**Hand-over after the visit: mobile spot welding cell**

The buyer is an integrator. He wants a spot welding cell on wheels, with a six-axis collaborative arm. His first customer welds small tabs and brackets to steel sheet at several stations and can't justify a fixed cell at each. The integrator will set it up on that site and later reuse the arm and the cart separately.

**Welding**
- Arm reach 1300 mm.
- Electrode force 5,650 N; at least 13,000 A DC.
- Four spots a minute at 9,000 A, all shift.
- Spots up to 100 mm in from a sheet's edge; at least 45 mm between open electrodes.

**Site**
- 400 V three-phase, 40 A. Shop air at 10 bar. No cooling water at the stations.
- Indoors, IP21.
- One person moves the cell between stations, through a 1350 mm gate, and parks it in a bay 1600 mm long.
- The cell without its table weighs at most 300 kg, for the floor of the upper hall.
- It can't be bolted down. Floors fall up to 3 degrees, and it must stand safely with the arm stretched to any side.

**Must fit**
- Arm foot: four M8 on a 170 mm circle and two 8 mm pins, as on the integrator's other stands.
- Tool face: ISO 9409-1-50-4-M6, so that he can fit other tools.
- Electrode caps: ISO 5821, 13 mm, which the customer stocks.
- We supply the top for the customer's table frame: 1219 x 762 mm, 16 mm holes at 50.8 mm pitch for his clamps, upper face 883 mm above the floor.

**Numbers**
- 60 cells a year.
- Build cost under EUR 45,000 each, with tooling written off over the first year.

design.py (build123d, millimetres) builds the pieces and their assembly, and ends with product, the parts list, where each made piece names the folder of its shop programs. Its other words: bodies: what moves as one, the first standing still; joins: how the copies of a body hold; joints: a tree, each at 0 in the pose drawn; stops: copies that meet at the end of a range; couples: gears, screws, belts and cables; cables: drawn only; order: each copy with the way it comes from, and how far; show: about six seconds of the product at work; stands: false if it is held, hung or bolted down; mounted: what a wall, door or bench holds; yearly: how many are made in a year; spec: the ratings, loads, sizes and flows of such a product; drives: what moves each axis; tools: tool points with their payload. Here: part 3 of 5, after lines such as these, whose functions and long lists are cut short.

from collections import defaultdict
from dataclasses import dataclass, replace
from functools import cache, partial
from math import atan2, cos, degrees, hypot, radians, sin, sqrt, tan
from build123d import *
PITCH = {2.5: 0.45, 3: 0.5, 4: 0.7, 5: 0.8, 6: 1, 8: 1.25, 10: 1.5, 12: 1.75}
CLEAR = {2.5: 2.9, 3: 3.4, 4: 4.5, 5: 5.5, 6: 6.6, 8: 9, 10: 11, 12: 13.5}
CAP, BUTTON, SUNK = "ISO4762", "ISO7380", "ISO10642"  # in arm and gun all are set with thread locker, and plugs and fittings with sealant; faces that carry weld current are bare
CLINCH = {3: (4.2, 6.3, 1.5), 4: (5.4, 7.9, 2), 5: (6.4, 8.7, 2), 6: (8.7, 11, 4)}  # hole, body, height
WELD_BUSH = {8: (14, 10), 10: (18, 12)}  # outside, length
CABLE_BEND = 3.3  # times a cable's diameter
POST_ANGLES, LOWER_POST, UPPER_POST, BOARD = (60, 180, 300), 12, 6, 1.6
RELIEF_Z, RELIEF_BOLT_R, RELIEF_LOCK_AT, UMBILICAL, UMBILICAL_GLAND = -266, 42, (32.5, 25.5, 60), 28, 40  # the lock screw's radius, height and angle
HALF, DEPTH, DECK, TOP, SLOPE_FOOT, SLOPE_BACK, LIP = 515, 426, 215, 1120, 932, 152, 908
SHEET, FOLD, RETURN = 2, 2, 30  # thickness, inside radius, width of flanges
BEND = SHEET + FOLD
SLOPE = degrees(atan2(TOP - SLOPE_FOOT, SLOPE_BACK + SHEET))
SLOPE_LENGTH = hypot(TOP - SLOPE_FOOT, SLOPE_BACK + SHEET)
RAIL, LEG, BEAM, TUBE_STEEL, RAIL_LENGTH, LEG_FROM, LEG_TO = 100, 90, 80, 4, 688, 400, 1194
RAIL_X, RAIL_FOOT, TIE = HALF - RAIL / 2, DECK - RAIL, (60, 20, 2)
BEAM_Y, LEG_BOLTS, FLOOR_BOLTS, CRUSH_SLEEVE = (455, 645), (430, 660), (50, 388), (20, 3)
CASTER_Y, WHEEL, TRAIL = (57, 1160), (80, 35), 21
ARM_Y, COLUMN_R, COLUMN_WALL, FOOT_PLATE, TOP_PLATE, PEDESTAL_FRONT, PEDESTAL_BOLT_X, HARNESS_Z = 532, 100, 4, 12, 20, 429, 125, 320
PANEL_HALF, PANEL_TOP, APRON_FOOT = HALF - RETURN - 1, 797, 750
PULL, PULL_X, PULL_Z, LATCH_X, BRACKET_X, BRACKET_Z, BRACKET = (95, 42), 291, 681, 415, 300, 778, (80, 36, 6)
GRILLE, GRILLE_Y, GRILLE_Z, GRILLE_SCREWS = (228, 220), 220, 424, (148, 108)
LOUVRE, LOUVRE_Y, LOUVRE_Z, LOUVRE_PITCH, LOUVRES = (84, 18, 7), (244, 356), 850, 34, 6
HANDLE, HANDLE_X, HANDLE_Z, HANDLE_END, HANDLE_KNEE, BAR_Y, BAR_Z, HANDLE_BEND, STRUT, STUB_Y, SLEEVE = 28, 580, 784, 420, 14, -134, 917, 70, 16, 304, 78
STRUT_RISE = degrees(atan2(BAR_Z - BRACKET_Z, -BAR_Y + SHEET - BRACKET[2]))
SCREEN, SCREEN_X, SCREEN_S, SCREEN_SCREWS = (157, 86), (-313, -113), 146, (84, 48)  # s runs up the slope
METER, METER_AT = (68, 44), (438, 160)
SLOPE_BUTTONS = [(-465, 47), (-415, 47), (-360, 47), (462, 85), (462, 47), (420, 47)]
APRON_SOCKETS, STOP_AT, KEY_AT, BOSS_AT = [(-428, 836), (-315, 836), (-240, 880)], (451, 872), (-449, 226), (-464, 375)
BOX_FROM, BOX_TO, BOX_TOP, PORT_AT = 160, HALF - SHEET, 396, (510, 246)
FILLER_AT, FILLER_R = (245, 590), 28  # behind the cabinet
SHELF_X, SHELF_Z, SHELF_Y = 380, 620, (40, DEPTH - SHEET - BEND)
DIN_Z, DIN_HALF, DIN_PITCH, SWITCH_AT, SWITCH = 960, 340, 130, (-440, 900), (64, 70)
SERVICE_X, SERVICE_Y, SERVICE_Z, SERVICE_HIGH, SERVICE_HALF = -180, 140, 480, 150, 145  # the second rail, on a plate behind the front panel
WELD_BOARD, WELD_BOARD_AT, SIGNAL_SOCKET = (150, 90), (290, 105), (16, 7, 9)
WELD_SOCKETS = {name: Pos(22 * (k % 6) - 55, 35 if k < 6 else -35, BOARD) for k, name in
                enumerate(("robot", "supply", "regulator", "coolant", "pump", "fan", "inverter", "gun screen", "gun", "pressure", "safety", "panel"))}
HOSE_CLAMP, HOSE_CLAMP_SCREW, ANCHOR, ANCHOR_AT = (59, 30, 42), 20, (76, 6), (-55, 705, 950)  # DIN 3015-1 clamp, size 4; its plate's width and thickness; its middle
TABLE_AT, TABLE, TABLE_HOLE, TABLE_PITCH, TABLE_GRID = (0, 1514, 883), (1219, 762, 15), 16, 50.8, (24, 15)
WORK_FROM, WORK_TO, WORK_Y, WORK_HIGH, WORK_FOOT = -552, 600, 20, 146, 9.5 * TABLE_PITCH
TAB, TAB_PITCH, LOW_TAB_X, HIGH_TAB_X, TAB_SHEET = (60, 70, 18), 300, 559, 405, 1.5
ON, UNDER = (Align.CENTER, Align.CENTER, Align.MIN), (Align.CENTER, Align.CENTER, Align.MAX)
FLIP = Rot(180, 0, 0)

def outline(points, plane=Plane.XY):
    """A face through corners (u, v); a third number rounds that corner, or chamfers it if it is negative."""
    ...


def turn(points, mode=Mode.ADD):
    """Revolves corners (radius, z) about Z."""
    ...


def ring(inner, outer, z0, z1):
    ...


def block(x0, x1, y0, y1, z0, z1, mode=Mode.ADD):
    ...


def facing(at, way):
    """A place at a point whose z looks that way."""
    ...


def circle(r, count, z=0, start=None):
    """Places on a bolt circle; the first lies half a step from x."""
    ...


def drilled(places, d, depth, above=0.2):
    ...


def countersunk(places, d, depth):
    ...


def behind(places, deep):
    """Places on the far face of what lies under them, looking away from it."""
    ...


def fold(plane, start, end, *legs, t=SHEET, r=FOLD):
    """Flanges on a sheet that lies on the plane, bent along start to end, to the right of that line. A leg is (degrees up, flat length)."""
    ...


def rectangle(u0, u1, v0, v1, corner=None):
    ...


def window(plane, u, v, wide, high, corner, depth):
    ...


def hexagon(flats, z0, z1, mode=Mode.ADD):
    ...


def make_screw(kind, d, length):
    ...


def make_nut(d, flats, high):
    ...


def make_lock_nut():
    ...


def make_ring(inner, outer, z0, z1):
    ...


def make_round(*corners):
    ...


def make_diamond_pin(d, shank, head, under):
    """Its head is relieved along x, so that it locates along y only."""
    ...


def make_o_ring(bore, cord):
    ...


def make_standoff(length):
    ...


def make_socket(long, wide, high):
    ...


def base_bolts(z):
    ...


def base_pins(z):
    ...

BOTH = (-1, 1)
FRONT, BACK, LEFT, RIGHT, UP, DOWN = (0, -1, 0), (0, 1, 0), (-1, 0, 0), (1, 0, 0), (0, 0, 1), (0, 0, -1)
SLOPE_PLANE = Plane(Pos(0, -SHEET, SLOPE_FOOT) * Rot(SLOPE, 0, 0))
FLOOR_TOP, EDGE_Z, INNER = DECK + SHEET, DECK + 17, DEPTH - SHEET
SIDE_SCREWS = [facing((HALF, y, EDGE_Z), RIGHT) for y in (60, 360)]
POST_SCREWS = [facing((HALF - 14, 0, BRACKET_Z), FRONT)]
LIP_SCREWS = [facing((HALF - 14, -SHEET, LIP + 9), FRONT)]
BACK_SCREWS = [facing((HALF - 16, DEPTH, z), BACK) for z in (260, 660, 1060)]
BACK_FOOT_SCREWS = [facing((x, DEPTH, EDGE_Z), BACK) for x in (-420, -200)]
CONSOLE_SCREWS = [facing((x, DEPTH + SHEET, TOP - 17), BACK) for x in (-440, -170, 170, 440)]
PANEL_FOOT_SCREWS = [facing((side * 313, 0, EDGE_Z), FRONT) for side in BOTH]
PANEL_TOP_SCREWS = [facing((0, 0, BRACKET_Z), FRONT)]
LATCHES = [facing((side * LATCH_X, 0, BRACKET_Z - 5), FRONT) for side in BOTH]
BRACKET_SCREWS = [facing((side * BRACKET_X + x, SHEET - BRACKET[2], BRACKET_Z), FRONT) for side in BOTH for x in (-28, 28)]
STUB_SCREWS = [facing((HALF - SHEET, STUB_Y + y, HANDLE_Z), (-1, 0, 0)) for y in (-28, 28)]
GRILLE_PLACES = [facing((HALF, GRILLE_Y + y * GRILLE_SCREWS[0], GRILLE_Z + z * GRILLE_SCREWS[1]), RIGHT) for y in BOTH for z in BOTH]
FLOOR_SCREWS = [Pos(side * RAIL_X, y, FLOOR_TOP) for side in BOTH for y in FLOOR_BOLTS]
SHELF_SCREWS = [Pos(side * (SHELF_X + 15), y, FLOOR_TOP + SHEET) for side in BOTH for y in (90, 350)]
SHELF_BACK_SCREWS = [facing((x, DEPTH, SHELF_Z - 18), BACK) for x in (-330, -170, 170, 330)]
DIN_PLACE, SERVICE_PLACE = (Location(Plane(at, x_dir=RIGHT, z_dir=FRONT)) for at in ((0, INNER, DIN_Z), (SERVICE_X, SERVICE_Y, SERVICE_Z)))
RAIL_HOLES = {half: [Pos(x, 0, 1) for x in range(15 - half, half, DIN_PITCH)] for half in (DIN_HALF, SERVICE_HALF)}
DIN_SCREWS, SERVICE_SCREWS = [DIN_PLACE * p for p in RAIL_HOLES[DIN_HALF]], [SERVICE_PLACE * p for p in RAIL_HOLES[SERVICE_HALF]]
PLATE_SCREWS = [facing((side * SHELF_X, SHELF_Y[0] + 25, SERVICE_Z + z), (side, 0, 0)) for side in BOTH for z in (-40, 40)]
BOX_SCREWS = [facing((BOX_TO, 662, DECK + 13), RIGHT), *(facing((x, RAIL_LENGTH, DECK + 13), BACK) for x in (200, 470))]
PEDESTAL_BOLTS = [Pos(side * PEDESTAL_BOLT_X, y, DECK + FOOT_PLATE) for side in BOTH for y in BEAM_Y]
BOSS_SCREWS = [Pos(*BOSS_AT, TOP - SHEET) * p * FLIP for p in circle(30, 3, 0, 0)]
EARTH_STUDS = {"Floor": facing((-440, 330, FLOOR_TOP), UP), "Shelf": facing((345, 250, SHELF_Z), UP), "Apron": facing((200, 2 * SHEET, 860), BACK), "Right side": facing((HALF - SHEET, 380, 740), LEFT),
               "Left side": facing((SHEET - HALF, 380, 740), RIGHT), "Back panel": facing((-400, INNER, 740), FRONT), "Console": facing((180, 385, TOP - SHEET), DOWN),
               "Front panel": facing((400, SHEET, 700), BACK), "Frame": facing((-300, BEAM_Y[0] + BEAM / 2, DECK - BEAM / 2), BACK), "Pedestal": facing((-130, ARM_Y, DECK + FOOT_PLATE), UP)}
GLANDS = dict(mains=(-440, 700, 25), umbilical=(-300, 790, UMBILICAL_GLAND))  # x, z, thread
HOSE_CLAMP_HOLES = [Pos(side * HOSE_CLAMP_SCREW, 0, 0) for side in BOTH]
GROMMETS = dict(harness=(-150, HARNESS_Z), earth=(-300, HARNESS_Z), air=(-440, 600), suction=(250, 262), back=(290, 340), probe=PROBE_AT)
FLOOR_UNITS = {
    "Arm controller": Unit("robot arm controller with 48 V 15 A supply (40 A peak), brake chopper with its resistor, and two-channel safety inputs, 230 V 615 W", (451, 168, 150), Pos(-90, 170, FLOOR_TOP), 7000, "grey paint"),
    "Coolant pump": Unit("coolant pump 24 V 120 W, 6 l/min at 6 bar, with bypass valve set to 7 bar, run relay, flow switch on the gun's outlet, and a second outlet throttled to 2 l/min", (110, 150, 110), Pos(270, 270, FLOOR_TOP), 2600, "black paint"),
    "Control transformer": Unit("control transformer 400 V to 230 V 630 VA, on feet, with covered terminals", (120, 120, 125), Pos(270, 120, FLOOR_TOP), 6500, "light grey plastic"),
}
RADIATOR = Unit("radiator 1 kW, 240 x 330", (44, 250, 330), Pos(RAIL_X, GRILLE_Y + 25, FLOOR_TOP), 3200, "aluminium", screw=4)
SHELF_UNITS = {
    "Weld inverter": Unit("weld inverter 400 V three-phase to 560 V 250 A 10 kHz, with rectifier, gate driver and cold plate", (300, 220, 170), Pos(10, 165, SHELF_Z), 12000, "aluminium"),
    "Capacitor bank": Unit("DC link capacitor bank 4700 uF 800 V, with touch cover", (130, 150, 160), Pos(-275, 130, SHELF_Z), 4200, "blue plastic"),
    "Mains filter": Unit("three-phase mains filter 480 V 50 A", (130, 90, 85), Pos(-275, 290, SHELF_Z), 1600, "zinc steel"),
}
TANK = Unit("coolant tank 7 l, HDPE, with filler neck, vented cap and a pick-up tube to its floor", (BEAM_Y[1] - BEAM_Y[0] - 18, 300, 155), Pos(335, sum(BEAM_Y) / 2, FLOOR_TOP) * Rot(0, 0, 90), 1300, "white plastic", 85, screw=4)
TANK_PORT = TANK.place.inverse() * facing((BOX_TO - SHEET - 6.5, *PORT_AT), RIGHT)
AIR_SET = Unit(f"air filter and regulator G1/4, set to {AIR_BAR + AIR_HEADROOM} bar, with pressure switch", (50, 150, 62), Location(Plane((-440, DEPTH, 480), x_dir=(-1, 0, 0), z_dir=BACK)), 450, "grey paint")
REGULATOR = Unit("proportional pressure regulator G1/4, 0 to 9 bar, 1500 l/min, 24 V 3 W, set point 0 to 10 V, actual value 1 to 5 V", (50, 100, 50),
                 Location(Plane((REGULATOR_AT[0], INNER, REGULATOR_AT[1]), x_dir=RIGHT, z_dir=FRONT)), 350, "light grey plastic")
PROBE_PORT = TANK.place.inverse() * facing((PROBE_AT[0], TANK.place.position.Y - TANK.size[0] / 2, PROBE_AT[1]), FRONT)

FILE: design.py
DIN_UNITS = {  # width, height, depth, x, grams
    "Main contactor": ("three-pole contactor 40 A with mirror contact, coil 24 V 3 W with diode", 55, 120, 120, -240, 900),
    "Second contactor": ("three-pole contactor 40 A with mirror contact, coil 24 V 3 W with diode", 55, 120, 120, -170, 900),
    "Charge module": ("DC link pre-charge and discharge module, 47 ohm in and 390 ohm out, 1.5 kJ, relay 24 V 2 W", 60, 120, 110, -100, 650),
    "Safety relay": ("two-channel safety relay 24 V 2 W, PL d, with instant and 0.5 s delayed contacts", 23, 100, 114, 185, 200), "Earth block": ("earth terminal block, 14 ways 16 mm2", 24, 70, 60, 213, 90),
    "Button module": ("RS-485 input module, 8 inputs 24 V 1 W", 70, 90, 60, 290, 120),
}
SERVICE_UNITS = {
    "Main breaker": ("three-pole circuit breaker 480 V 40 A, curve D, with 30 mA type B residual current trip", 54, 85, 72, -100, 480),
    "Control breaker": ("two-pole circuit breaker 480 V 4 A, curve D", 36, 85, 72, -30, 240),
    "Power supply": ("rail power supply 400 V to 24 V 10 A 240 W, fused", 63, 125, 115, 70, 1000),
}


def unit_holes(units):
    return [u.place * p for u in units for p in u.screws(0)]


def make_unit(unit):
    x, y, z = unit.size
    with BuildPart() as part:
        extrude(outline(rectangle(-x / 2, x / 2, -y / 2, y / 2, 4)), z)
        Box(x + 36, y - 8, 3, align=ON)
        drilled(unit.screws(3), CLEAR[unit.screw], 3)
    return part.part


FAN, FAN_Z = (172, 40), 225
FAN_SCREWS = [Pos(i * 76, j * 76, 0) for i in BOTH for j in BOTH]
FAN_PLACE = Location(Plane((-22, 0, FAN_Z), x_dir=(0, 1, 0), z_dir=(-1, 0, 0)))


def make_radiator():
    with BuildPart() as part:
        add(make_unit(RADIATOR))
        with Locations(*[(0, 0, z) for z in range(100, 310, 12)]):
            Box(RADIATOR.size[0], 134, 7, mode=Mode.SUBTRACT)  # air ways
        drilled([FAN_PLACE * p for p in FAN_SCREWS], 4, 14)
    return part.part


def make_fan():
    side, deep = FAN
    with BuildPart() as part:
        extrude(outline(rectangle(-side / 2, side / 2, -side / 2, side / 2, 8)), deep)
        Hole(side / 2 - 5)
        Cylinder(32, deep, align=ON)
        with PolarLocations(0, 7):
            block(30, side / 2 - 4, -12, 12, deep / 2 - 1, deep / 2 + 1)
        drilled([p * Pos(0, 0, deep) for p in FAN_SCREWS], CLEAR[4], deep)
    return part.part


def make_capacitor_bank():
    unit = SHELF_UNITS["Capacitor bank"]
    with BuildPart() as part:
        add(make_unit(replace(unit, size=(*unit.size[:2], 20))))
        with GridLocations(66, 74, 2, 2):
            Cylinder(31, unit.size[2] - 4, align=ON)
        block(-50, 50, -55, 55, unit.size[2] - 4, unit.size[2])
    return part.part


def make_tank():
    with BuildPart() as part:
        add(make_unit(TANK))
        with Locations(TANK.place.inverse() * Pos(*FILLER_AT, BOX_TOP + 4)):
            Cylinder(FILLER_R - 4, 40, align=UNDER)
            Cylinder(FILLER_R, 18, align=ON)  # cap
        with Locations(TANK_PORT):
            Cylinder(22, 30, align=UNDER)
        drilled([TANK_PORT], 27, 16)
        drilled([PROBE_PORT], 12, 26)
    return part.part

def make_din_rail(reach):
    """EN 60715 top-hat rail, 35 x 7.5."""
    half = [(13.5, 0), (13.5, 6.5), (17.5, 6.5), (17.5, 7.5), (12.5, 7.5), (12.5, 1)]
    with BuildPart() as part:
        extrude(outline([*half, *((-u, v) for u, v in reversed(half))], Plane.YZ), reach, both=True)
        drilled(RAIL_HOLES[reach], CLEAR[5], 1)
    return part.part


def make_main_switch():
    wide, deep = SWITCH
    with BuildPart() as part:
        extrude(outline(rectangle(-wide / 2, wide / 2, -wide / 2, wide / 2, 4)), deep)
        Cylinder(11, 14, align=UNDER)
        drilled([Pos(0, 0, -14) * FLIP], 6, 10)
    return part.part


def make_switch_plate():
    with BuildPart() as part:
        turn([(11, 0), (33, 0), (33, 6, 2), (24, 6), (24, 15, 2), (3.1, 15), (3.1, 12), (11, 12)])
    return part.part


def make_switch_handle():
    with BuildPart() as part:
        turn([(0, 2), (3, 2), (3, 15), (22, 15), (22, 19, 2), (0, 19)])
        extrude(outline(rectangle(-6, 6, -28, 28, 3), Plane.XY.offset(16)), 18)
        drilled([facing((6, 18, 27), RIGHT)], 8, 12)  # padlock
    return part.part


def make_din_unit(wide, high, deep):
    with BuildPart() as part:
        block(-wide / 2, wide / 2, -high / 2, high / 2, 4.5, deep - 16)
        block(-wide / 2, wide / 2, -22.5, 22.5, deep - 16, deep)
        block(-wide, wide, -17.5, 17.5, 6.5, 7.5, Mode.SUBTRACT)
        block(-wide, wide, -16.7, 16.7, 0, 6.5, Mode.SUBTRACT)
    return part.part


def box_tube(wide, high, wall, y0, y1):
    corner, plane = 2 * wall, Plane.XZ.offset(-y0)
    extrude(outline(rectangle(-wide / 2, wide / 2, 0, high, corner), plane), y0 - y1)
    extrude(outline(rectangle(wall - wide / 2, wide / 2 - wall, wall, high - wall, corner - wall), plane), y0 - y1, mode=Mode.SUBTRACT)


def make_rail():
    with BuildPart() as part:
        box_tube(RAIL, RAIL, TUBE_STEEL, 0, RAIL_LENGTH)
        drilled([Pos(0, y, 0) * FLIP for y in LEG_BOLTS], CLEAR[10], TUBE_STEEL)
        drilled([Pos(0, CASTER_Y[0], 0) * FLIP], 12.5, TUBE_STEEL)
        drilled([Pos(0, y, RAIL) for y in FLOOR_BOLTS], WELD_BUSH[8][0], TUBE_STEEL)
        drilled([Pos(-RAIL_X, 0, -SHEET - RAIL_FOOT) * p for p in unit_holes([RADIATOR])], RADIATOR.screw, TUBE_STEEL)
    return part.part


def make_leg():
    with BuildPart() as part:
        box_tube(LEG, LEG, TUBE_STEEL, LEG_FROM, LEG_TO)
        drilled([Pos(0, y, 0) * FLIP for y in LEG_BOLTS], WELD_BUSH[10][0], TUBE_STEEL)
        drilled([Pos(0, CASTER_Y[1], 0) * FLIP], 12.5, TUBE_STEEL)
    return part.part


ACROSS = Rot(0, 0, -90)


def make_front_tie():
    with BuildPart() as part:
        box_tube(*TIE, RAIL - HALF, HALF - RAIL)
    return part.part


def make_cross_beam():
    with BuildPart() as part:
        box_tube(BEAM, BEAM, TUBE_STEEL, RAIL - HALF, HALF - RAIL)
        drilled([Pos(0, side * PEDESTAL_BOLT_X, BEAM) for side in BOTH], CRUSH_SLEEVE[0], BEAM)
        drilled([Pos(0, p.position.X, BEAM) for p in unit_holes([TANK])[:2]], TANK.screw, TUBE_STEEL)
    return part.part


def make_crush_sleeve():
    """Bears a pedestal bolt's pull across the hollow beam."""
    with BuildPart() as part:
        ring(CRUSH_SLEEVE[0] / 2 - CRUSH_SLEEVE[1], CRUSH_SLEEVE[0] / 2, 0, BEAM)
    return part.part


def make_caster_plate():
    """Spreads a caster nut's pull inside the tube; under a leg, a second one makes up the height."""
    with BuildPart() as part:
        extrude(outline(rectangle(-34, 34, -30, 30, 6)), -TUBE_STEEL)
        Hole(CLEAR[12] / 2)
    return part.part


def make_caster_stem():
    with BuildPart() as part:
        turn([(0, -8), (29, -8), (29, -2, 1.5), (18, -2), (18, 0), (6, 0), (6, 30, -1), (0, 30)])
    return part.part


CASTER_AXLE = (0, TRAIL, WHEEL[0] / 2 - RAIL_FOOT)


def make_caster_fork():
    (_, y, z), gap = CASTER_AXLE, WHEEL[1] / 2 + 3
    with BuildPart() as part:
        extrude(outline([(-30, -12), (-28, -30, 6), (y - 8, z - 13, 8), (y + 14, z - 8, 8), (y + 10, -12)], Plane.YZ), gap + 3, both=True)
        with Locations((0, 0, -8.1)):
            Cylinder(31, 10, align=UNDER)
        block(-gap, gap, -60, 90, -22, -120, Mode.SUBTRACT)
        with Locations(facing(CASTER_AXLE, RIGHT)):
            Cylinder(5, 2 * gap + 6)
            Cylinder(9, 2 * gap + 18)
        with Locations(facing(CASTER_AXLE, RIGHT)):
            Cylinder(10, 2 * gap, mode=Mode.SUBTRACT)
            Cylinder(5, 2 * gap)
        pedal = [(y - 30, z - 8), (y - 28, z - 12), (y + 8, z - 6), (y + 34, z + 5), (y + 52, z + 13), (y + 52, z + 17), (y + 32, z + 14), (y + 4, z + 8)]
        extrude(outline(pedal, Plane.YZ.offset(gap + 3)), 4)
        block(gap + 3, gap + 15, y + 36, y + 52, z + 13, z + 17)  # foot brake
    return part.part


def make_caster_wheel():
    r, half = WHEEL[0] / 2, WHEEL[1] / 2
    with BuildPart() as part:
        turn([(5.05, -half - 2.8), (11, -half - 2.8), (11, 4 - half), (r - 11, 4 - half), (r - 10, -half), (r, -half, 5), (r, half, 5), (r - 10, half), (r - 11, half - 4), (11, half - 4), (11, half + 2.8), (5.05, half + 2.8)])
    return part.part


COLUMN_LENGTH = TOP - TOP_PLATE - DECK - FOOT_PLATE


def make_column():
    with BuildPart() as part:
        ring(COLUMN_R - COLUMN_WALL, COLUMN_R, 0, COLUMN_LENGTH)
    return part.part


def make_pedestal_foot():
    with BuildPart() as part:
        extrude(outline(rectangle(-150, 150, PEDESTAL_FRONT - ARM_Y, RAIL_LENGTH - 6 - ARM_Y, 10)), FOOT_PLATE)
        drilled([Pos(0, -ARM_Y, -DECK) * p for p in PEDESTAL_BOLTS], CLEAR[12], FOOT_PLATE)
        drilled([Pos(0, 0, FOOT_PLATE)], 120, FOOT_PLATE)
    return part.part


def make_pedestal_top():
    with BuildPart() as part:
        with BuildSketch():
            Circle(COLUMN_R + 2)
            Circle(40, mode=Mode.SUBTRACT)
        extrude(amount=-TOP_PLATE)
        drilled([*base_bolts(0), *base_pins(0)], 8, TOP_PLATE)
    return part.part


def cut_through(places, d, depth=SHEET, skip=0):
    """A hole in the sheet that lies skip under each place."""
    drilled([p * Pos(0, 0, -skip) for p in places], d, depth)


def mirrored(places):
    return [facing((-p.position.X, p.position.Y, p.position.Z), Vector(-Plane(p).z_dir.X, Plane(p).z_dir.Y, Plane(p).z_dir.Z)) for p in places]


def both_sides(places):
    return [*places, *mirrored(places)]


# Clinch nuts M5 behind the sheets
NUTS = {"Floor": behind([*both_sides(SIDE_SCREWS), *PANEL_FOOT_SCREWS, *BACK_FOOT_SCREWS, *SHELF_SCREWS], 2 * SHEET) + behind(unit_holes(FLOOR_UNITS.values()), SHEET),
        "Shelf": behind(unit_holes(SHELF_UNITS.values()), SHEET) + behind(SHELF_BACK_SCREWS, 2 * SHEET),
        "Apron": behind([*both_sides(POST_SCREWS), *PANEL_TOP_SCREWS], 2 * SHEET),
        "Right side": behind([*BACK_SCREWS, *LIP_SCREWS], 2 * SHEET), "Left side": behind(mirrored([*BACK_SCREWS, *LIP_SCREWS]), 2 * SHEET),
        "Grille": [Pos(i * GRILLE_SCREWS[0], j * GRILLE_SCREWS[1], SHEET) for i in BOTH for j in BOTH], "Tank tray": behind(BOX_SCREWS, 2 * SHEET),
        "Service plate": behind(SERVICE_SCREWS, SHEET + 1) + behind(PLATE_SCREWS, 2 * SHEET),
        "Back panel": behind(CONSOLE_SCREWS, 2 * SHEET) + behind(DIN_SCREWS, SHEET + 1) + behind(unit_holes([AIR_SET, REGULATOR]), SHEET)}


def nut_holes(name):
    cut_through(NUTS[name], CLINCH[5][0])


def make_floor():
    plane, x, y0, y1 = Plane.XY.offset(DECK), HALF - SHEET - BEND, SHEET + BEND, INNER - BEND
    wide, leg = HALF - RETURN - 3, RETURN - BEND
    with BuildPart() as part:
        extrude(outline(rectangle(-x, x, y0, y1), plane), SHEET)
        for start, end in (((-wide, y0), (wide, y0)), ((x, y0 + 6), (x, y1 - 6)), ((wide, y1), (-wide, y1)), ((-x, y1 - 6), (-x, y0 + 6))):
            fold(plane, start, end, (90, leg))
        cut_through(FLOOR_SCREWS, CLEAR[8])
        cut_through(unit_holes([RADIATOR]), CLEAR[RADIATOR.screw])
        nut_holes("Floor")
    return part.part


def louvre(y, z):
    """Hood and the hollow behind it, on the right side's outer face; it opens downward."""
    long, wide, high = LOUVRE
    def hood(x):
        foot = [Vector(x, y + i * long / 2, z + j * wide / 2) for i, j in ((-1, -1), (1, -1), (1, 1), (-1, 1))]
        a, b = (Vector(x + high, y + i * (long / 2 - high), z - wide / 2) for i in BOTH)
        sides = (foot, (foot[0], a, b, foot[1]), (foot[1], b, foot[2]), (foot[2], b, a, foot[3]), (foot[3], a, foot[0]))
        return Solid(Shell([Face(Wire.make_polygon(corners)) for corners in sides])).fix()
    return hood(HALF), hood(HALF - SHEET)


LOUVRE_AT = [(y, LOUVRE_Z + k * LOUVRE_PITCH) for y in LOUVRE_Y for k in range(LOUVRES)]


def side_corners():
    """The side's flat face between its bends, in y and z."""
    inset = SHEET + BEND
    on_slope = lambda y: SLOPE_FOOT + (y + SHEET) * tan(radians(SLOPE)) - inset / cos(radians(SLOPE))
    head = (TOP - inset - on_slope(0)) / tan(radians(SLOPE))
    return [(BEND, DECK), (INNER - BEND, DECK), (INNER - BEND, TOP - inset), (head, TOP - inset), (BEND, on_slope(BEND))]


def make_right_side():
    plane, corners = Plane((HALF, 0, 0), x_dir=(0, 0, 1), z_dir=(-1, 0, 0)), [Vector(z, y) for y, z in side_corners()]
    hoods = [louvre(y, z) for y, z in LOUVRE_AT]
    with BuildPart() as part:
        extrude(outline([(c.X, c.Y) for c in corners], plane), SHEET)
        for a, b, wide, (gap_a, gap_b) in zip(corners[2:] + corners[:1], corners[1:], (RETURN, 20, 20, RETURN), ((8, 0), (8, 8), (6, 8), (0, 5))):
            along = (b - a).normalized()
            fold(plane, a + along * gap_a, b - along * gap_b, (90, wide - BEND))
        window(plane, GRILLE_Z, GRILLE_Y, GRILLE[1], GRILLE[0], None, SHEET)
        add([outer for outer, _ in hoods])
        add([inner for _, inner in hoods], mode=Mode.SUBTRACT)
        cut_through([*SIDE_SCREWS, *POST_SCREWS, *GRILLE_PLACES], CLEAR[5])
        cut_through(STUB_SCREWS, CLEAR[6])
        nut_holes("Right side")
    return part.part


def make_left_side():
    with BuildPart() as part:
        add(make_right_side())
        mirror(about=Plane.YZ, mode=Mode.REPLACE)
    return part.part


GRILLE_PLACE = Location(Plane((HALF - SHEET, GRILLE_Y, GRILLE_Z), x_dir=(0, -1, 0), z_dir=(-1, 0, 0)))


def make_grille():
    x, y = GRILLE_SCREWS
    with BuildPart() as part:
        with BuildSketch():
            RectangleRounded(2 * x + 24, 2 * y + 24, 5)
            with GridLocations(56, 9, 4, 23):
                SlotOverall(51, 4, mode=Mode.SUBTRACT)
        extrude(amount=SHEET)
        nut_holes("Grille")
    return part.part


def make_back_panel():
    with BuildPart() as part:
        extrude(outline(rectangle(SHEET - HALF, HALF - SHEET, DECK, TOP - BEND - 1, 2), Plane.XZ.offset(-DEPTH)), SHEET)
        cut_through([*both_sides(BACK_SCREWS), *BACK_FOOT_SCREWS, *SHELF_BACK_SCREWS], CLEAR[5])
        cut_through([facing((SWITCH_AT[0], DEPTH, SWITCH_AT[1]), BACK)], 22.5)
        nut_holes("Back panel")
        for x, z, d in GLANDS.values():
            cut_through([facing((x, DEPTH, z), BACK)], d + 0.5)
        cut_through([facing((x, DEPTH, z), BACK) for x, z in GROMMETS.values()], 22)
    return part.part


def make_anchor():
    """Holds the umbilical's clamp on the work's side of the column, which the free loop then needn't pass."""
    (wide, thick), (x, y, _) = ANCHOR, ANCHOR_AT
    with BuildPart() as part:
        with BuildSketch():
            add(outline(rectangle(-wide / 2, wide / 2, ARM_Y - y, 18, 5)))
            with Locations((x, ARM_Y - y)):
                Circle(COLUMN_R, mode=Mode.SUBTRACT)
        extrude(amount=-thick)
        drilled(HOSE_CLAMP_HOLES, 6, thick)
    return part.part


def make_hose_clamp():
    long, wide, high = HOSE_CLAMP
    with BuildPart() as part:
        Box(long, wide, high, align=ON)
        drilled([facing((0, wide / 2, high / 2), BACK)], UMBILICAL, wide)
        drilled([p * Pos(0, 0, high) for p in HOSE_CLAMP_HOLES], CLEAR[6], high)
    return part.part


def pull_screws():
    return [Pos(x, 0, 0) for x in (5 - PULL[0] / 2, PULL[0] / 2 - 5)]


PULLS = [Location(Plane((side * PULL_X, 0, PULL_Z), x_dir=RIGHT, z_dir=FRONT)) for side in BOTH]


def make_front_panel():
    plane = Plane.XZ.offset(-SHEET)
    notch = lambda x: [(x + BRACKET[0] / 2 + 2, PANEL_TOP), (x + BRACKET[0] / 2 + 2, BRACKET_Z - BRACKET[1] / 2 - 2, 3), (x - BRACKET[0] / 2 - 2, BRACKET_Z - BRACKET[1] / 2 - 2, 3), (x - BRACKET[0] / 2 - 2, PANEL_TOP)]
    with BuildPart() as part:
        extrude(outline([(-PANEL_HALF, DECK + 0.5, 2), (PANEL_HALF, DECK + 0.5, 2), (PANEL_HALF, PANEL_TOP, 2), *notch(BRACKET_X), *notch(-BRACKET_X), (-PANEL_HALF, PANEL_TOP, 2)], plane), SHEET)
        for side in BOTH:
            window(plane, side * PULL_X, PULL_Z, PULL[0] - 19, PULL[1] - 11, 3, SHEET)
        cut_through([pull * p for pull in PULLS for p in pull_screws()], CLEAR[3])
        cut_through([*PANEL_FOOT_SCREWS, *PANEL_TOP_SCREWS], CLEAR[5])
        cut_through(LATCHES, CLEAR[6])
    return part.part


def make_pull():
    wide, high = PULL
    with BuildPart() as part:
        extrude(outline(rectangle(-wide / 2, wide / 2, -high / 2, high / 2, 4)), 5)
        extrude(outline(rectangle(10 - wide / 2, wide / 2 - 10, 6 - high / 2, high / 2 - 6, 3)), -18)
        extrude(outline(rectangle(12 - wide / 2, wide / 2 - 12, 8 - high / 2, high / 2 - 8, 2), Plane.XY.offset(5)), -21, mode=Mode.SUBTRACT)
        drilled([p * FLIP for p in pull_screws()], 3, 4.5)
    return part.part


def make_apron():
    """The black strip under the console's lip, which carries the handle, the stop button and the sockets."""
    plane, half, foot, head = Plane.XZ.offset(-2 * SHEET), HALF - BEND - 2, APRON_FOOT + BEND, LIP - 6
    with BuildPart() as part:
        extrude(outline([(-half, foot), (half, foot), (half, head), (half - 22, head), (half - 22, SLOPE_FOOT - 6), (22 - half, SLOPE_FOOT - 6), (22 - half, head), (-half, head)], plane), SHEET)
        fold(plane, (-half, foot), (half, foot), (-90, RETURN - BEND))
        nut_holes("Apron")
        cut_through(LATCHES, CLINCH[6][0], skip=SHEET)
        cut_through(BRACKET_SCREWS, CLINCH[6][0], skip=BRACKET[2])
        cut_through([facing((x, SHEET, z), FRONT) for x, z in (*APRON_SOCKETS, STOP_AT)], 22.5)
    return part.part


def on_slope(x, s, lift=0):
    return Location(SLOPE_PLANE) * Pos(x, s, lift)


def screen_screws():
    return [Pos(i * SCREEN_SCREWS[0], j * SCREEN_SCREWS[1], 0) for i in BOTH for j in BOTH]


def cut_controls(meter_rim):
    for x in SCREEN_X:
        window(SLOPE_PLANE, x, SCREEN_S, SCREEN[0] + 1, SCREEN[1] + 1, 1.5, 3)
    window(SLOPE_PLANE, *METER_AT, METER[0] - 2 * meter_rim, METER[1] - 5, 1.5, 3)
    drilled([on_slope(x, s, 3) for x, s in SLOPE_BUTTONS], 22.5, 6)


def make_console():
    plane, knee = Plane.XY.offset(TOP - SHEET), 90 - SLOPE
    head, foot = BEND * tan(radians(SLOPE / 2)), BEND * tan(radians(knee / 2))
    y0, y1 = SLOPE_BACK + head, DEPTH + SHEET - BEND
    with BuildPart() as part:
        extrude(outline(rectangle(-HALF, HALF, y0, y1), plane), SHEET)
        fold(plane, (-HALF, y0), (HALF, y0), (-SLOPE, SLOPE_LENGTH - head - foot), (-knee, SLOPE_FOOT - foot - LIP))
        fold(plane, (HALF, y1), (-HALF, y1), (-90, RETURN - BEND))
        cut_controls(2.5)
        countersunk([on_slope(x, SCREEN_S) * p for x in SCREEN_X for p in screen_screws()], 2.5, SHEET)
        cut_through([*CONSOLE_SCREWS, *both_sides(LIP_SCREWS)], CLEAR[5])
        cut_through(BOSS_SCREWS, CLEAR[3])
        cut_through([Pos(*at, TOP) for at in (KEY_AT, BOSS_AT)], 22.5)
    return part.part


FASCIA = 1


def make_fascia():
    with BuildPart() as part:
        extrude(outline(rectangle(21 - HALF, HALF - 21, 6, SLOPE_LENGTH - 6, 4), SLOPE_PLANE), FASCIA)
        cut_controls(1.5)
    return part.part


def make_screen():
    with BuildPart() as part:
        block(-90, 90, -54, 54, -SHEET - 24, -SHEET)
        block(-SCREEN[0] / 2, SCREEN[0] / 2, -SCREEN[1] / 2, SCREEN[1] / 2, -SHEET, FASCIA)
        drilled([p * Pos(0, 0, -SHEET) for p in screen_screws()], 2.5, 9)
    return part.part


def make_meter():
    (wide, high), panel = METER, SHEET + FASCIA
    with BuildPart() as part:
        extrude(outline(rectangle(-wide / 2, wide / 2, -high / 2, high / 2, 2)), 3)
        extrude(outline(rectangle(3 - wide / 2, wide / 2 - 3, 3 - high / 2, high / 2 - 3, 2)), -26)
        with Locations((0, 6 - high / 2, 3)), GridLocations(15, 0, 4, 1):
            Cylinder(3.5, 1, align=ON)  # keys
        for side in BOTH:
            extrude(outline([(side * (wide / 2 - 3), -panel), (side * (wide / 2 - 1.9), -panel), (side * (wide / 2 - 3), -panel - 8)], Plane.XZ), 5, both=True)  # clips
    return part.part


def make_button(collar_r, collar, head_r, head):
    """A panel fitting for a 22.5 hole, M22 behind its collar."""
    with BuildPart() as part:
        turn([(0, -40), (9.5, -40), (9.5, -14), (11, -14), (11, 0), (collar_r, 0), (collar_r, collar, 1), (min(head_r, 11), collar), (min(head_r, 11), collar + head / 2),
              *([(head_r, collar + head / 2)] if head_r > 11 else []), (head_r, collar + head, min(head, head_r) / 3), (0, collar + head)])
    return part.part


def make_gland(d):
    with BuildPart() as part:
        hexagon(d + 5, 0, 6)
        turn([(0, -12), (d / 2, -12), (d / 2, 3), (d / 2 + 1.5, 3), (d / 2 + 1.5, 0.8 * d + 6, 3), (0, 0.8 * d + 6)])
        Hole(0.36 * d)
    return part.part


def make_antenna_boss():
    with BuildPart() as part:
        turn([(22, 0), (47, 0), (47, 5, 2), (38, 12, 6), (34, 38), (31, 40), (31, 66, 6), (25, 80, 6), (0, 80), (0, 77), (23, 77, 4), (28, 65), (28, 38), (31, 36), (33, 18), (22, 14)])
        drilled([p * FLIP for p in circle(30, 3, 0, 0)], 4, 7)
    return part.part


def make_shelf():
    """A bridge over the controller and the pump, open at both ends for the cooling air. Its rear flange is screwed to the back panel, which keeps it from swaying."""
    plane, (y0, y1), x = Plane.XY.offset(SHELF_Z - SHEET), SHELF_Y, SHELF_X - BEND
    leg = SHELF_Z - FLOOR_TOP - 2 * BEND
    with BuildPart() as part:
        extrude(outline(rectangle(-x, x, y0, y1), plane), SHEET)
        for start, end in (((x, y0), (x, y1)), ((-x, y1), (-x, y0))):
            fold(plane, start, end, (-90, leg), (90, RETURN - BEND))
        for start, end in (((6 - x, y0), (x - 6, y0)), ((x - 6, y1), (6 - x, y1))):
            fold(plane, start, end, (-90, RETURN - BEND))
        window(Plane.YZ, (y0 + y1) / 2, 415, 280, 310, 15, HALF)
        window(plane, 0, 360, 600, 40, 15, 2 * SHEET)
        cut_through([*SHELF_SCREWS, *PLATE_SCREWS], CLEAR[5])
        nut_holes("Shelf")
        cut_through([Pos(*WELD_BOARD_AT, SHELF_Z) * p for p in weld_board_holes(0)], CLINCH[3][0])
    return part.part


def make_service_plate():
    """Spans the shelf's legs, and holds what is reset and tested in the front opening, with the shelf between it and the DC link."""
    plane, x, half = Plane((0, SERVICE_Y + SHEET, SERVICE_Z), x_dir=RIGHT, z_dir=FRONT), SHELF_X - SHEET - BEND, SERVICE_HIGH / 2 - BEND
    with BuildPart() as part:
        extrude(outline(rectangle(-x, x, -half, half), plane), SHEET)
        for start, end in (((x, 6 - half), (x, half - 6)), ((-x, half - 6), (-x, 6 - half))):
            fold(plane, start, end, (90, SERVICE_Y - SHELF_Y[0] - 12))
        for start, end in (((12 - x, -half), (x - 12, -half)), ((x - 12, half), (12 - x, half))):
            fold(plane, start, end, (90, 12))
        nut_holes("Service plate")
    return part.part


def weld_board_holes(z):
    return [Pos(i * (WELD_BOARD[0] / 2 - 5), j * (WELD_BOARD[1] / 2 - 5), z) for i in BOTH for j in BOTH]


def make_weld_board():
    with BuildPart() as part:
        Box(*WELD_BOARD, BOARD, align=ON)
        drilled(weld_board_holes(BOARD), 3.2, BOARD)
    return part.part


def make_tank_tray():
    plane, x0, x1, y1 = Plane.XY.offset(DECK), BOX_FROM + SHEET + 1, BOX_TO - SHEET - BEND, RAIL_LENGTH - SHEET - BEND
    with BuildPart() as part:
        extrude(outline(rectangle(x0, x1, PEDESTAL_FRONT + 1, y1), plane), SHEET)
        fold(plane, (x1, PORT_AT[0] + 40), (x1, y1 - 6), (90, 20))
        fold(plane, (x1 - 6, y1), (x0 + 6, y1), (90, 20))
        nut_holes("Tank tray")
        cut_through(unit_holes([TANK]), CLEAR[TANK.screw])
    return part.part


def make_tank_cover():
    plane, x0, x1, y0, y1 = Plane.XY.offset(BOX_TOP - SHEET), BOX_FROM + BEND, BOX_TO - BEND, DEPTH + 3, RAIL_LENGTH - BEND
    leg = BOX_TOP - BEND - DECK - 0.5
    with BuildPart() as part:
        extrude(outline(rectangle(x0, x1, y0, y1), plane), SHEET)
        for start, end in (((x1, y0), (x1, y1 - 1)), ((x1 - 1, y1), (x0 + 1, y1)), ((x0, y1 - 1), (x0, y0))):
            fold(plane, start, end, (-90, leg))
        cut_through(BOX_SCREWS, CLEAR[5])
        cut_through([facing((BOX_TO, *PORT_AT), RIGHT)], 46)  # the sight glass lies behind it
        cut_through([Pos(*FILLER_AT, BOX_TOP)], 2 * FILLER_R + 6)
    return part.part


HANDLE_PATH = [(1, BAR_Y, BAR_Z), (HANDLE_X, BAR_Y, BAR_Z), (HANDLE_X, HANDLE_KNEE, HANDLE_Z), (HANDLE_X, HANDLE_END, HANDLE_Z)]
STRUT_TOP = Location(Plane((BRACKET_X, BAR_Y, BAR_Z), x_dir=RIGHT, z_dir=(0, cos(radians(STRUT_RISE)), -sin(radians(STRUT_RISE)))))
STRUT_LENGTH = (BAR_Z - BRACKET_Z) / sin(radians(STRUT_RISE))
STUB_END = facing((HANDLE_X, STUB_Y, HANDLE_Z), (-1, 0, 0))
STRUT_SEAT = 8  # a strut ends this far short of the tube's middle


def make_right_handle():
    with BuildPart() as part:
        with BuildLine() as path:
            FilletPolyline(*HANDLE_PATH, radius=HANDLE_BEND)
        with BuildSketch(Plane(HANDLE_PATH[0], z_dir=RIGHT)):
            Circle(HANDLE / 2)
            Circle(HANDLE / 2 - SHEET, mode=Mode.SUBTRACT)
        sweep(path=path.line)
        drilled([p * Pos(0, 0, HANDLE / 2) for p in (STRUT_TOP, STUB_END)], STRUT + 0.25, HANDLE / 2)
    return part.part


def make_left_handle():
    with BuildPart() as part:
        add(make_right_handle())
        mirror(about=Plane.YZ, mode=Mode.REPLACE)
    return part.part


def make_handle_sleeve():
    with BuildPart() as part:
        ring(HANDLE / 2, HANDLE / 2 + SHEET, -SLEEVE / 2, SLEEVE / 2)
    return part.part


def make_handle_strut():
    with BuildPart() as part:
        ring(STRUT / 2 - SHEET, STRUT / 2, STRUT_SEAT, STRUT_LENGTH + STRUT)
        split(bisect_by=Plane(Pos(0, 0, STRUT_LENGTH) * Rot(STRUT_RISE, 0, 0)), keep=Keep.BOTTOM)
    return part.part


def make_handle_stub():
    with BuildPart() as part:
        ring(STRUT / 2 - SHEET, STRUT / 2, STRUT_SEAT, HANDLE_X - HALF - BRACKET[2])
    return part.part


def make_handle_plate(hole):
    wide, high, thick = BRACKET
    with BuildPart() as part:
        extrude(outline(rectangle(-wide / 2, wide / 2, -high / 2, high / 2, 5)), thick)
        drilled([Pos(x, 0, thick) for x in (-28, 28)], hole, thick)
    return part.part


# ================================================================ table and work
def make_table():
    long, deep, thick = TABLE
    with BuildPart() as part:
        edge = outline(rectangle(-long / 2, long / 2, 0, deep, 6)).outer_wire()
        holes = [Wire.make_circle(TABLE_HOLE / 2, Plane(p.position + (0, deep / 2, 0))) for p in GridLocations(TABLE_PITCH, TABLE_PITCH, *TABLE_GRID)]
        extrude(Face(edge, holes), thick, dir=DOWN, clean=False)
    return part.part


LOW_TABS = [(LOW_TAB_X - k * TAB_PITCH, 4) for k in range(4)]
HIGH_TABS = [(HIGH_TAB_X - k * TAB_PITCH, WORK_HIGH - 4) for k in range(3)]
WORK_BOLTS = [Pos(side * (WORK_FOOT - TABLE_PITCH), 1.5 * TABLE_PITCH, SHEET) for side in BOTH]


def make_work_sheet():
    plane = Plane.XZ.offset(-WORK_Y - SHEET)
    with BuildPart() as part:
        extrude(outline([(WORK_FROM, BEND), (WORK_TO, BEND), (WORK_TO, WORK_HIGH, 2), (WORK_FROM, WORK_HIGH, 2)], plane), SHEET)
        fold(plane, (-WORK_FOOT + 30, BEND), (WORK_FOOT - 30, BEND), (-90, 75))
        marks = [(x + 10, z) for x, _ in LOW_TABS for z in (95, 132)] + [(x - 10, z) for x, _ in HIGH_TABS + [(HIGH_TAB_X - 3 * TAB_PITCH, 0)] for z in (20, 56)]
        cut_through([facing((x, WORK_Y, z), FRONT) for x, z in marks], 8)
        cut_through(WORK_BOLTS, CLEAR[12])
    return part.part


def make_work_tab():
    """A quarter-round blade in the y-z plane on a narrow flange."""
    (deep, high, flange), t = TAB, TAB_SHEET
    plane = Plane.YZ
    with BuildPart() as part:
        with BuildSketch(plane):
            with BuildLine():
                Polyline((-deep, high), (-2 * t, high), (-2 * t, 0), (-2 * t - 8, 0))
                RadiusArc((-2 * t - 8, 0), (-deep, high), high)
            make_face()
        extrude(amount=t)
        fold(plane, (-2 * t, 0), (-2 * t, high), (90, flange - 2 * t), t=t, r=t)
    return part.part


# ================================================================ the list of pieces, and where each copy goes
PIECES, MAKERS, PLACES = {}, {}, defaultdict(list)
BODIES, JOINS, JOINTS, COUPLES, DRIVES, CABLES = defaultdict(list), [], [], [], [], []
ALUMINIUM, STRONG, CAST, STEEL, SHEET_STEEL = "aluminium 6061-T6", "aluminium 7075-T6", "aluminium A356", "mild steel S235", "steel DC01"
BLUE, BLACK, FRAME_GREY, ARM_GREY, LID_BLUE, GUN_BLACK = "#0a0a9a paint", "#1c1f1e paint", "#c2d3e0 paint", "#c9d1cf paint", "#7cc4ee paint", "#1a1d1d plastic"


def made(name, maker, material, finish, **more):
    MAKERS[name] = maker
    PIECES[name] = {"folder": name.lower().replace(" ", "_").replace("-", "_"), "material": material, "finish": finish, **more}
    return name


def bought(name, maker, sold_as, **more):
    MAKERS[name] = maker
    PIECES[name] = {"bought": sold_as, **more}
    return name


def screw(kind, d, length):
    word = {CAP: "Cap screw", BUTTON: "Button screw", SUNK: "Countersunk screw"}[kind]
    return bought(f"{word} M{d}x{length}", partial(make_screw, kind, d, length), f"{kind} M{d}x{length}")


def o_ring(name, size):
    return bought(name, partial(make_o_ring, *size), f"ORING {size[0]}x{size[1]}")


def clinch_nut(d):
    hole, body, high = CLINCH[d]
    return bought(f"Clinch nut M{d}", partial(make_round, (d / 2, -0.9), (hole / 2, -0.9), (hole / 2, 0), (body / 2, 0), (body / 2, high), (d / 2, high)), f"CLINCH M{d}")


def diamond_pin(d, shank, head, under=0):
    sold_as = f"hardened diamond locating pin {d} m6, shank {shank:g}, head {head:g}" + (f" long and {d - under:g} across" if under else "")
    return bought(f"Diamond pin {d}x{shank + head:g}", partial(make_diamond_pin, d, shank, head, under), sold_as, material="steel", finish="steel")


def spring_pin(d, length):
    r, bore = d / 2 + 0.02, d / 4  # as it sits
    return bought(f"Spring pin {d}x{length}", partial(make_round, (bore, 0), (r, 0, -0.1 * d), (r, length, -0.1 * d), (bore, length)), f"coiled spring pin ISO 8748, heavy duty, {d} x {length}",
                  material="spring steel", finish="blackened steel")


def thread(place, d, length, male=False, pitch=None):
    return {"male": male, "d": d, "pitch": pitch or PITCH[d], "from": list(place.position), "to": list((place * Pos(0, 0, -length)).position)}


def threads(places, d, length):
    return [thread(p, d, length) for p in places]


def standoff(length):
    ends = [thread(Pos(), 3, 5.5, True), thread(Pos(0, 0, length), 3, min(length - 1, 7))]
    return bought(f"Standoff M3x{length}", partial(make_standoff, length), f"hexagon standoff M3 x {length}, male-female", material="brass", finish="brass", threads=ends)


def towards(place, way):
    return list((place * Pos(*way)).position - place.position)


def join(how, first, *others):
    JOINS.extend([first, other, how] for other in others)

class Bench:
    """A sequence of assembly. Its places and ways are in the frame `at`, and its pieces belong to `body`, unless a step says otherwise."""

    def __init__(self, name, at=Location(), body="cart"):
        self.name, self.at, self.body, self.steps = name, at, body, []

    def copy(self, name, place=Location(), body=None):
        PLACES[name].append(self.at * place)
        BODIES[body or self.body].append(f"{name}-{len(PLACES[name])}")
        return f"{name}-{len(PLACES[name])}"

    def step(self, copies, way=UP, travel=150, **more):
        self.steps.append({"put": copies, **({"from": towards(self.at, way), "travel": travel} if self.steps and not more else more)})
        return copies

    def put(self, name, place=Location(), way=None, travel=150, body=None, **more):
        """One copy; it comes along its own z unless a way is given."""
        return self.step([self.copy(name, place, body)], way or towards(place, UP), travel, **more)[0]

    def put_all(self, name, places, travel=100, body=None):
        """Several copies, each along its own z; those that come the same way share a step."""
        ways, copies = defaultdict(list), [self.copy(name, p, body) for p in places]
        for place, copy in zip(places, copies):
            ways[tuple(round(v, 6) for v in towards(place, UP))].append(copy)
        for way, some in ways.items():
            self.step(some, way, travel)
        return copies

    def take(self, other, way=UP, travel=300):
        """Puts in a group that was built aside; the way is in that group's frame."""
        first = not self.steps
        self.steps.append({"group": other.name, "steps": other.steps})
        self.steps.append({"put": ["@" + other.name], **({} if first else {"from": towards(other.at, way), "travel": travel})})


def cable(d, finish, *stretches, radius=None):
    """Each stretch is a body, a frame, and the corners of the cable's way in that frame. Corners are rounded to the bending radius, or as far as their sides allow."""
    corners = [(body, (at * Pos(*p)).position) for body, at, *points in stretches for p in points]
    sides = [b - a for (_, a), (_, b) in zip(corners, corners[1:])]
    shares = [0, *(tan(radians(a.get_angle(b) / 2)) for a, b in zip(sides, sides[1:])), 0]
    radii = [side.length / max(a + b, 1e-6) for side, a, b in zip(sides, shares, shares[1:])]
    backs = [0, *(share * min(radius or CABLE_BEND * d, a, b) for share, a, b in zip(shares[1:], radii, radii[1:])), 0]
    through = []
    for k, side in enumerate(sides):
        way = side.normalized()
        for body, point in ((corners[k][0], corners[k][1] + way * backs[k]), (corners[k + 1][0], corners[k + 1][1] - way * backs[k + 1])):
            if not through or (point - Vector(through[-1][1])).length > 0.5:
                through.append([body, list(point), list(way)])
    CABLES.append({"d": d, "finish": finish, "through": through})


def weld_bush(d):
    outside, long = WELD_BUSH[d]
    return bought(f"Weld bush M{d}", partial(make_ring, d / 2, outside / 2, -long, 0), f"threaded weld-in bush M{d}, {outside} x {long}", material="steel", finish="steel", threads=[thread(Pos(), d, long)])


main = Bench("cell")

# ---------------------------------------------------------------- frame, legs and casters
frame = Bench("frame")
made("Rail", make_rail, STEEL, FRAME_GREY)
made("Cross beam", make_cross_beam, STEEL, FRAME_GREY)
members = [frame.put("Rail", Pos(-RAIL_X, 0, RAIL_FOOT)), frame.put(made("Front tie", make_front_tie, STEEL, FRAME_GREY), Pos(0, TIE[0] / 2, DECK - TIE[1]) * ACROSS),
           *(frame.put("Cross beam", Pos(0, y, DECK - BEAM) * ACROSS) for y in BEAM_Y), frame.put("Rail", Pos(RAIL_X, 0, RAIL_FOOT), RIGHT)]
for rail in (members[0], members[-1]):
    join("weld", rail, *members[1:-1])  # MIG fillets
for rail, places in ((members[0], FLOOR_SCREWS[:2]), (members[-1], FLOOR_SCREWS[2:])):
    join("weld", rail, *frame.put_all(weld_bush(8), [p * Pos(0, 0, -SHEET) for p in places]))  # ground flush
made("Crush sleeve", make_crush_sleeve, STEEL, FRAME_GREY)
for beam, y in zip(members[2:], BEAM_Y):
    join("weld", beam, *frame.put_all("Crush sleeve", [Pos(side * PEDESTAL_BOLT_X, y, DECK - BEAM) for side in BOTH]))  # ground flush
main.take(frame)
made("Leg", make_leg, STEEL, FRAME_GREY)
for side in BOTH:
    leg = Bench(f"leg {side}", Pos(side * RAIL_X, 0, RAIL_FOOT + TUBE_STEEL))
    join("weld", leg.put("Leg"), *leg.put_all(weld_bush(10), [Pos(0, y, 0) * FLIP for y in LEG_BOLTS]))  # ground flush
    main.take(leg, BACK, 400)
main.put_all(screw(CAP, 10, 16), [Pos(side * RAIL_X, y, RAIL_FOOT) * FLIP for side in BOTH for y in LEG_BOLTS], 40)
CASTER = "swivel caster 80 x 35 with foot brake and M12 stem, 120 kg"
bought("Caster stem", make_caster_stem, CASTER, finish="zinc steel", grams=130, threads=[thread(Pos(0, 0, 30), 12, 30, True)])
bought("Caster fork", make_caster_fork, CASTER, finish="zinc steel", grams=330)
bought("Caster wheel", make_caster_wheel, CASTER, finish="black rubber", grams=170)
bought("Nut M12", partial(make_nut, 12, 18, 10.8), "ISO4032 M12")
bought("Lock nut M12", make_lock_nut, "ISO7040 M12")
made("Caster plate", make_caster_plate, STEEL, FRAME_GREY)
for k, (side, y) in enumerate(((side, y) for y in CASTER_Y for side in BOTH), 1):
    at, rear = Pos(side * RAIL_X, y, RAIL_FOOT), y == CASTER_Y[1]
    if rear:
        main.put("Caster plate", at * Pos(0, 0, TUBE_STEEL), DOWN, 30)
    axle = at * facing(CASTER_AXLE, RIGHT)
    main.step([main.copy("Caster stem", at), main.copy("Caster fork", at, f"fork {k}"), main.copy("Caster wheel", axle, f"wheel {k}")], DOWN, 60)
    for name in ("Caster plate", "Lock nut M12"):
        main.put(name, at * Pos(0, 0, TUBE_STEEL * (2 + rear)), path=[[0, 0, 30], [0, 120 if rear else -120, 0]])
    JOINTS.append({"name": f"caster {k}", "type": "hinge", "on": "cart", "moves": f"fork {k}", "at": list(at.position), "axis": UP})
    JOINTS.append({"name": f"wheel {k}", "type": "hinge", "on": f"fork {k}", "moves": f"wheel {k}", "at": list(axle.position), "axis": RIGHT})

# ---------------------------------------------------------------- cabinet
PANEL_SCREW = screw(BUTTON, 5, 8)
bought("Earth stud", partial(make_round, (0, 0), (4.5, 0), (4.5, 1), (3, 1), (3, 10, -0.6), (0, 10)), "weld stud M6 x 10", material="steel", finish="copper", threads=[thread(Pos(0, 0, 10), 6, 9, True)])
bought("Earth lug", partial(make_ring, 3.2, 6, 0, 1), "ring terminal M6 for 10 mm2", material="copper", finish="copper")
bought("Nut M6", partial(make_nut, 6, 10, 5.2), "ISO4032 M6")
bought("Ring nut M22", partial(make_nut, 22, 27, 5), "panel ring nut M22 x 1", material="PA6", finish="black plastic", threads=[thread(Pos(0, 0, 5), 22, 5, pitch=1)])
M22 = [thread(Pos(), 22, 14, True, 1)]


def fit_unit(bench, name, unit, maker=None, **more):
    copy = bench.put(bought(name, maker or partial(make_unit, unit), unit.sold_as, finish=unit.finish, grams=unit.grams, **more), unit.place, travel=450)
    bench.put_all(screw(CAP, unit.screw, 10), [unit.place * p for p in unit.screws(3)], 400)
    return copy


def fit_earth(bench, metal, name):
    stud = bench.at.inverse() * EARTH_STUDS[name]
    join("weld", metal, bench.put("Earth stud", stud, travel=20))  # stud welded, and masked from the coat
    bench.put("Earth lug", stud * Pos(0, 0, 1), travel=20)
    bench.put("Nut M6", stud * Pos(0, 0, 2), travel=20)


def start_panel(name, maker, finish, at=Location()):
    """A sheet on a bench of its own, with its clinch nuts and its earth stud."""
    bench = Bench(f"{name.lower()} {len(PLACES[name]) + 1}", at)
    sheet = bench.put(made(name, maker, SHEET_STEEL, finish))
    join("press", sheet, *bench.put_all(clinch_nut(5), NUTS.get(name, []), 15))
    if name in EARTH_STUDS:
        fit_earth(bench, sheet, name)
    return bench, sheet


def fit_gland(bench, d, place, panel):
    bench.put(bought(f"Gland M{d}", partial(make_gland, d), f"cable gland M{d} x 1.5 with clamp", material="PA6", finish="black plastic", threads=[thread(Pos(), d, 12, True, 1.5)]), place, travel=40)
    bench.put(bought(f"Gland nut M{d}", partial(make_nut, d, d + 7, 6), f"gland lock nut M{d} x 1.5", material="PA6", finish="black plastic", threads=[thread(Pos(0, 0, 6), d, 6, pitch=1.5)]),
              *behind([place], panel), travel=40)


def fit_rail(bench, name, place, half, units):
    rail = bench.put(bought(name, partial(make_din_rail, half), f"top-hat rail EN 60715 35 x 7.5, {2 * half} long", material="steel", finish="zinc steel"), place)
    bench.put_all(PANEL_SCREW, [place * p for p in RAIL_HOLES[half]])
    for unit, (sold_as, wide, high, deep, x, grams) in units.items():
        bought(unit, partial(make_din_unit, wide, high, deep), sold_as + ", with rail clip", finish="light grey plastic", grams=grams)
        join("clamp", rail, bench.put(unit, place * Pos(x, 0, 0), path=[[half - x + wide / 2 + 5, 0, 0], [0, -150, 0]]))


def fit_button(bench, name, place, panel):
    bench.put(name, place, travel=60)
    bench.put("Ring nut M22", place * Pos(0, 0, -panel) * FLIP, travel=60)


fit_earth(main, members[2], "Frame")
main.take(start_panel("Floor", make_floor, BLUE)[0])
main.put_all(screw(BUTTON, 8, 12), FLOOR_SCREWS)
for name, unit in FLOOR_UNITS.items():
    fit_unit(main, name, unit)
shelf, shelf_sheet = start_panel("Shelf", make_shelf, "zinc steel")
for name, unit in SHELF_UNITS.items():
    fit_unit(shelf, name, unit, make_capacitor_bank if name == "Capacitor bank" else None)
WELD_BOARD_PLACE = Pos(*WELD_BOARD_AT, SHELF_Z + LOWER_POST)
posts_on_shelf = [WELD_BOARD_PLACE * p for p in weld_board_holes(-LOWER_POST)]
join("press", shelf_sheet, *shelf.put_all(clinch_nut(3), behind(posts_on_shelf, SHEET), 15))
shelf.put_all(standoff(LOWER_POST), posts_on_shelf)
weld_board = Bench("weld board", WELD_BOARD_PLACE)
bought("Signal socket", partial(make_socket, *SIGNAL_SOCKET), "keyed board socket, 6 pins 7 A", finish="white plastic", grams=1.5)
join("solder", weld_board.put(made("Weld board", make_weld_board, "FR4", "green")), *weld_board.put_all("Signal socket", list(WELD_SOCKETS.values()), 20))
shelf.take(weld_board)
shelf.put_all(screw(BUTTON, 3, 6), [WELD_BOARD_PLACE * p for p in weld_board_holes(BOARD)])
service = start_panel("Service plate", make_service_plate, "zinc steel")[0]
fit_rail(service, "Service rail", SERVICE_PLACE, SERVICE_HALF, SERVICE_UNITS)
shelf.take(service, FRONT)
shelf.put_all(PANEL_SCREW, PLATE_SCREWS, 30)
main.take(shelf, UP, 500)
main.put_all(PANEL_SCREW, SHELF_SCREWS, 30)
cooler = Bench("cooler", RADIATOR.place)
cooler.put(bought("Radiator", make_radiator, RADIATOR.sold_as, finish=RADIATOR.finish, grams=RADIATOR.grams, threads=threads([FAN_PLACE * p for p in FAN_SCREWS], 4, 14)))
cooler.put(bought("Fan", make_fan, "axial fan 172 x 40, 24 V 20 W", finish="black plastic", grams=650), FAN_PLACE)
cooler.put_all(screw(CAP, 4, 50), [FAN_PLACE * p * Pos(0, 0, FAN[1]) for p in FAN_SCREWS], 60)
main.take(cooler, UP, 500)
main.put_all(screw(CAP, RADIATOR.screw, 10), [RADIATOR.place * p for p in RADIATOR.screws(3)], 30)

apron, apron_sheet = start_panel("Apron", make_apron, "#0c0c0e paint")
join("press", apron_sheet, *apron.put_all(clinch_nut(6), behind(LATCHES, 2 * SHEET) + behind(BRACKET_SCREWS, BRACKET[2] + SHEET), 30))
bought("Panel socket", partial(make_button, 13.5, 2.5, 9, 2), "panel socket M22 with cap: USB, Ethernet, pendant", finish="steel", grams=30, threads=M22)
bought("Stop button", partial(make_button, 16, 6, 20, 20), "emergency stop button 40 mm, two opening contacts 24 V 2 A", finish="#c0202c plastic", grams=70, threads=M22)
for name, (x, z) in (*(("Panel socket", at) for at in APRON_SOCKETS), ("Stop button", STOP_AT)):
    fit_button(apron, name, facing((x, SHEET, z), FRONT), SHEET)

for name, maker, side in (("Right side", make_right_side, 1), ("Left side", make_left_side, -1)):
    wall, sided = start_panel(name, maker, BLUE)[0], (lambda places: places) if side > 0 else mirrored
    wall.take(start_panel("Grille", make_grille, BLACK, GRILLE_PLACE if side > 0 else Pos(0, GRILLE_Y) * Rot(0, 0, 180) * Pos(0, -GRILLE_Y) * GRILLE_PLACE)[0])
    wall.put_all(PANEL_SCREW, sided(GRILLE_PLACES))
    main.take(wall, (side, 0, 0))
    main.put_all(PANEL_SCREW, sided(SIDE_SCREWS))
    if side > 0:
        main.take(apron, LEFT, 1100)
    main.put_all(PANEL_SCREW, sided(POST_SCREWS))

back = start_panel("Back panel", make_back_panel, BLUE)[0]
fit_rail(back, "DIN rail", DIN_PLACE, DIN_HALF, DIN_UNITS)
fit_unit(back, "Air set", AIR_SET)
fit_unit(back, "Force regulator", REGULATOR)
SWITCH_PLACE, ISOLATOR = Location(Plane((SWITCH_AT[0], DEPTH, SWITCH_AT[1]), x_dir=LEFT, z_dir=BACK)), "three-pole main switch 480 V 63 A, for a 22.5 hole"
back.put(bought("Main switch", make_main_switch, ISOLATOR, finish="light grey plastic", grams=260, threads=M22), SWITCH_PLACE * Pos(0, 0, -SHEET) * FLIP, travel=60)
SWITCH_FRONT = "padlockable handle with front plate for the main switch, red on yellow"
bought("Switch plate", make_switch_plate, SWITCH_FRONT, finish="#d8d820 plastic", grams=35, threads=[thread(Pos(0, 0, 12), 22, 12, pitch=1)])
bought("Switch handle", make_switch_handle, SWITCH_FRONT, finish="#c0202c plastic", grams=25)
switch = back.step([back.copy("Switch plate", SWITCH_PLACE), back.copy("Switch handle", SWITCH_PLACE, "switch handle")], BACK, 60)
JOINTS.append({"name": "main switch", "type": "hinge", "on": "cart", "moves": "switch handle", "at": list(SWITCH_PLACE.position), "axis": BACK, "range": [0, 90], "holds_by": switch})
for x, z, d in GLANDS.values():
    fit_gland(back, d, facing((x, DEPTH, z), BACK), SHEET)
bought("Grommet", partial(make_round, (8, -3.5), (12, -3.5), (12, -SHEET), (11, -SHEET), (11, 0), (14, 0), (14, 2), (8, 2)), "rubber grommet 16 for a 22 hole", material="rubber", finish="black rubber")
back.put_all("Grommet", [facing((x, DEPTH, z), BACK) for x, z in GROMMETS.values()])
main.take(back, BACK, 900)
main.put_all(PANEL_SCREW, [*both_sides(BACK_SCREWS), *BACK_FOOT_SCREWS, *SHELF_BACK_SCREWS])

handle = Bench("handle")
right = handle.put(made("Right handle", make_right_handle, STEEL, BLACK))
sleeve = handle.put(made("Handle sleeve", make_handle_sleeve, STEEL, BLACK), facing((0, BAR_Y, BAR_Z), LEFT))
left = handle.put(made("Left handle", make_left_handle, STEEL, BLACK), way=LEFT)
join("weld", sleeve, right, left)  # TIG
made("Handle strut", make_handle_strut, STEEL, BLACK)
made("Handle stub", make_handle_stub, STEEL, BLACK)
made("Front plate", partial(make_handle_plate, CLEAR[6]), STEEL, BLACK)
made("Side plate", partial(make_handle_plate, 6), STEEL, BLACK)
for side, tube in ((1, right), (-1, left)):
    strut = handle.put("Handle strut", Pos((side - 1) * BRACKET_X, 0, 0) * STRUT_TOP, travel=40)
    stub = handle.put("Handle stub", facing((side * HANDLE_X, STUB_Y, HANDLE_Z), (-side, 0, 0)), travel=40)
    join("weld", strut, tube, handle.put("Front plate", Location(Plane((side * BRACKET_X, SHEET, BRACKET_Z), x_dir=RIGHT, z_dir=FRONT)), BACK, 40))
    join("weld", stub, tube, handle.put("Side plate", Location(Plane((side * HALF, STUB_Y, HANDLE_Z), x_dir=BACK, z_dir=(side, 0, 0))), (-side, 0, 0), 40))
main.take(handle, FRONT, 600)
main.put_all(screw(BUTTON, 6, 12), BRACKET_SCREWS, 30)
main.put_all(screw(BUTTON, 6, 8), both_sides(STUB_SCREWS), 30)
bought("Handle plug", partial(make_round, (0, -12), (12.02, -12, -1), (12.02, 0), (14, 0), (14, 4, 2), (0, 4)), "ribbed tube plug 28", material="LDPE", finish="black plastic")
